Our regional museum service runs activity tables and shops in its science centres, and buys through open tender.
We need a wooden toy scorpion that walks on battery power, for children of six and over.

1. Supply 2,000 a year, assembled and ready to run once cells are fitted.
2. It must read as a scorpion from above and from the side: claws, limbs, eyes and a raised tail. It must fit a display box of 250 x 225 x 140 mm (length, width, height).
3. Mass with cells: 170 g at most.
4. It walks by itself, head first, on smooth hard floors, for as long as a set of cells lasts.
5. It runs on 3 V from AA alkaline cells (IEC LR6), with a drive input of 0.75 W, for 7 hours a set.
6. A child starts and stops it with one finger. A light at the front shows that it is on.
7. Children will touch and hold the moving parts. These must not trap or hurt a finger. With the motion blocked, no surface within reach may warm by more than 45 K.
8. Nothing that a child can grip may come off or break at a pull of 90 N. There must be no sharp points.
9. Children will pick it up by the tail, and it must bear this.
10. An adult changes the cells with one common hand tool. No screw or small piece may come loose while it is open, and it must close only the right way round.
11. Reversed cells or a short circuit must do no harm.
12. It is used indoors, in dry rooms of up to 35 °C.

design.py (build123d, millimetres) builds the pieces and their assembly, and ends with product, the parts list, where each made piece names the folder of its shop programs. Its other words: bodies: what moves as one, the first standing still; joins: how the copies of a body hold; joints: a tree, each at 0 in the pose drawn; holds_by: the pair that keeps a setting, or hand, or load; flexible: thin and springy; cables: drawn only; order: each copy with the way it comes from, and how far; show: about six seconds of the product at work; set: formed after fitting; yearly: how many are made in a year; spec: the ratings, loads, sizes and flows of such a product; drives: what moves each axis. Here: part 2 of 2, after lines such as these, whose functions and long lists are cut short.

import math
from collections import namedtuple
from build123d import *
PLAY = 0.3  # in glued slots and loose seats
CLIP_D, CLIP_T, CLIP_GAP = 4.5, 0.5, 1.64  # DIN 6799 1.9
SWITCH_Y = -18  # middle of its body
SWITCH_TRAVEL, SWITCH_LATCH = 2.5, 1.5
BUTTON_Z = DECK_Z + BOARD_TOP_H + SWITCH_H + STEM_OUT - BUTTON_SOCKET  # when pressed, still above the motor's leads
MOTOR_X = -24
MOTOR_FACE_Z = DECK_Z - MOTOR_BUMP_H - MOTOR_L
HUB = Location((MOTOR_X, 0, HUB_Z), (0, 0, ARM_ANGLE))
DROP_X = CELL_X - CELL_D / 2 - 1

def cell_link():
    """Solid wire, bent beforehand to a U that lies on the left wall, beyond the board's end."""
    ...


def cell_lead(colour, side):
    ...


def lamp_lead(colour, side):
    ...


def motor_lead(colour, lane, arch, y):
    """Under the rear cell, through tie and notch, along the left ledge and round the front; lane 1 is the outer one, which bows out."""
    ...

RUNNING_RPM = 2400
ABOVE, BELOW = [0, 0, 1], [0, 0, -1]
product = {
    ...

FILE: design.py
    "joins": [
        *[[f"Leg-{n}", "Base-1", "glue"] for n in range(1, 7)],
        ["Motor-1", "Base-1", "glue"],  # epoxy, which bears the warm can when the arm is held
        ["Lamp-1", "Case tray-1", "glue"],
        *[[f"Cell ribbon-{n}", "Case tray-1", "glue"] for n in (1, 2)],
        ["Tail-1", "Body plate-1", "glue"],
        *[[f"Eye back-{n}", "Body plate-1", "glue"] for n in (1, 2)],
        *[[f"Insert-{n}", "Case tray-1", "press"] for n in (1, 2)],
        *[[f"{pole} contact-{n}", "Case tray-1", "press"] for pole in ("Plus", "Minus") for n in (1, 2)],
        *[[name, "Switch board-1", "solder"] for name in ("Switch-1", "Cell socket-1", "Load socket-1", "Lamp socket-1")],
        *[[f"{name} plug-1", f"{name} socket-1", "press"] for name in ("Cell", "Load", "Lamp")],  # friction locks, undone by hand
        ["Arm-1", "Arm hub-1", "press"],  # stretched onto the knurl
        ["Arm strap-1", "Arm-1", "glue"],
        ["Arm hub-1", "Hub washer-1", "stake"],
        *[[f"Screw clip-{n}", f"Body screw, nylon patch-{n}", "snap"] for n in (1, 2)],
    ],
    "joints": [
        {"name": "spin", "type": "hinge", "on": "frame", "moves": "rotor", "at": [MOTOR_X, 0, MOTOR_FACE_Z], "axis": [0, 0, 1]},
        {"name": "push", "type": "slide", "on": "frame", "moves": "button", "at": [0, SWITCH_Y, BUTTON_Z], "axis": [0, 0, -1],
         "range": [0, SWITCH_TRAVEL], "holds_by": ["Switch-1", "Switch stem-1"]},
    ],
    # Direct drive. Air, bushes and floor ask 1.25 mN m at 2400 rpm, where 49 g mm of unbalance gives 3.1 N, 2.2 times the toy's weight:
    # it hops head first. Below 2.6 N, on cells under about 2.7 V, it shuffles backward.
    # "rated" is the torque at best efficiency, not a heat limit. At 40% of stall, as such toys run, the can warms by 15 K,
    # and the brushes last some 230 hours, over 30 sets of cells.
    "drives": [{"joint": "spin", "by": ["Motor-1", "Motor shaft-1"], "rated": 0.0006, "peak": 0.0031, "speed": RUNNING_RPM * 6}],
    # One rail: 3 V from two AA cells in series, 0.25 A running and 0.5 A stalled, through a resettable fuse and the switch.
    # The fuse holds 0.35 A (0.3 A at 40 C) and trips by 0.75 A: on a short or reversed cells.
    # A held arm need not trip it: the winding limits the current, and the can warms by 36 K at most.
    # The switch is the stop: it cuts motor and lamp. There is no controller, brake, encoder or sensor.
    # Cells: link on the left, red and black leads on the right to J1 (PH, two ways).
    # Motor: J2 (PH, three ways), with 100 nF and a freewheel diode on the board. Lamp: J3 (ZH, two ways), behind 100 ohms, 10 mA.
    "cables": [
        cell_link(),
        cell_lead("red", 1),
        cell_lead("black", -1),
        motor_lead("black", 0, (0, -12), -18.8),
        motor_lead("red", 1, (DROP_X, -7), -16.6),
        lamp_lead("red", 1),
        lamp_lead("black", -1),
    ],
    # Contacts, lamp and motor arrive with their leads and plugs on, the motor's with their tie; all leads are laid in from above.
    "order": [
        {"put": ["Base-1"]},
        {"put": [f"Leg-{n}" for n in range(1, 7)], "from": BELOW, "travel": 15},
        {"group": "tray", "steps": [
            {"put": ["Case tray-1"]},
            {"put": ["Insert-1", "Insert-2"], "from": ABOVE, "travel": 10},
            {"put": ["Plus contact-1", "Plus contact-2"], "from": ABOVE, "travel": 10},
            {"put": ["Minus contact-1", "Contact spring-1"], "from": ABOVE, "travel": 10},
            {"put": ["Minus contact-2", "Contact spring-2"], "from": ABOVE, "travel": 10},
            {"put": ["Cell ribbon-1", "Cell ribbon-2"], "from": ABOVE, "travel": 10},
        ]},
        {"put": ["@tray"], "from": ABOVE, "travel": 10},
        {"put": ["Tapping screw-1", "Tapping screw-2"], "from": ABOVE, "travel": 20},
        {"group": "board", "steps": [
            {"put": ["Switch board-1"]},
            {"put": ["Switch-1", "Switch stem-1", "Button-1"], "from": ABOVE, "travel": 10},
            {"put": ["Cell socket-1", "Load socket-1", "Lamp socket-1"], "from": ABOVE, "travel": 10},
        ]},
        {"put": ["@board"], "from": ABOVE, "travel": 20},
        {"put": ["Tapping screw-3", "Tapping screw-4"], "from": ABOVE, "travel": 25},
        {"put": ["Motor-1", "Motor terminals-1", "Motor shaft-1"], "from": BELOW, "travel": 15},
        {"put": ["Lead tie-1"], "from": ABOVE, "travel": 15},
        {"put": ["Lamp-1"], "from": ABOVE, "travel": 15},
        {"group": "arm", "steps": [
            {"put": ["Arm hub-1"]},
            {"put": ["Arm-1"], "from": BELOW, "travel": 10},
            {"put": ["Arm strap-1"], "from": BELOW, "travel": 10},
            {"put": ["Hub washer-1"], "from": BELOW, "travel": 10},
            {"put": ["Weight screw, thread lock-1"], "from": ABOVE, "travel": 10},
            {"put": ["Weight nut-1"], "from": BELOW, "travel": 10},
        ]},
        {"put": ["@arm"], "from": BELOW, "travel": 10},
        {"put": ["Set screw, thread lock-1"], "from": [round(v, 4) for v in HUB.y_axis.direction], "travel": 10},
        {"put": ["Cell plug-1", "Load plug-1", "Lamp plug-1"], "from": ABOVE, "travel": 15},
        {"put": ["Cell-1", "Cell-2"], "from": ABOVE, "travel": 20},
        {"group": "cover", "steps": [
            {"put": ["Body plate-1"]},
            {"put": ["Tail-1"], "from": [1, 0, 0], "travel": 20},
            *[{"put": [f"Eye back-{n}", f"Eye pupil-{n}", f"Eye dome-{n}"], "from": ABOVE, "travel": 10} for n in (1, 2)],
            {"put": ["Case lid-1"], "from": BELOW, "travel": 15},
            {"put": ["Ring-1", "Ring-2"], "from": ABOVE, "travel": 10},
            {"put": ["Body screw, nylon patch-1", "Body screw, nylon patch-2"], "from": ABOVE, "travel": 25},
            # each clip goes onto the end of the waist, just clear of the lid's post, and is pushed up into the post
            *[{"put": [f"Screw clip-{n}"], "path": [[0, 0, -CLIP_T - PLAY], [side * 10, 0, 0]]} for n, side in ((1, 1), (2, -1))],
        ]},
        {"put": ["@cover"], "from": ABOVE, "travel": 20},
    ],
    "show": [
        {"move": {"push": SWITCH_TRAVEL}, "seconds": 0.5},
        {"move": {"push": SWITCH_LATCH}, "seconds": 0.3},
        {"light": True, "seconds": 0.3},
        {"move": {"spin": 360}, "seconds": 1},
        {"move": {"spin": 3600}, "seconds": 4, "steady": True},
    ],
    "spec": {"size": [224, 200, 124], "grams": 145, "volts": 3, "watts": 0.75, "run_hours": 7, "use": "toy", "rpm": RUNNING_RPM},
}
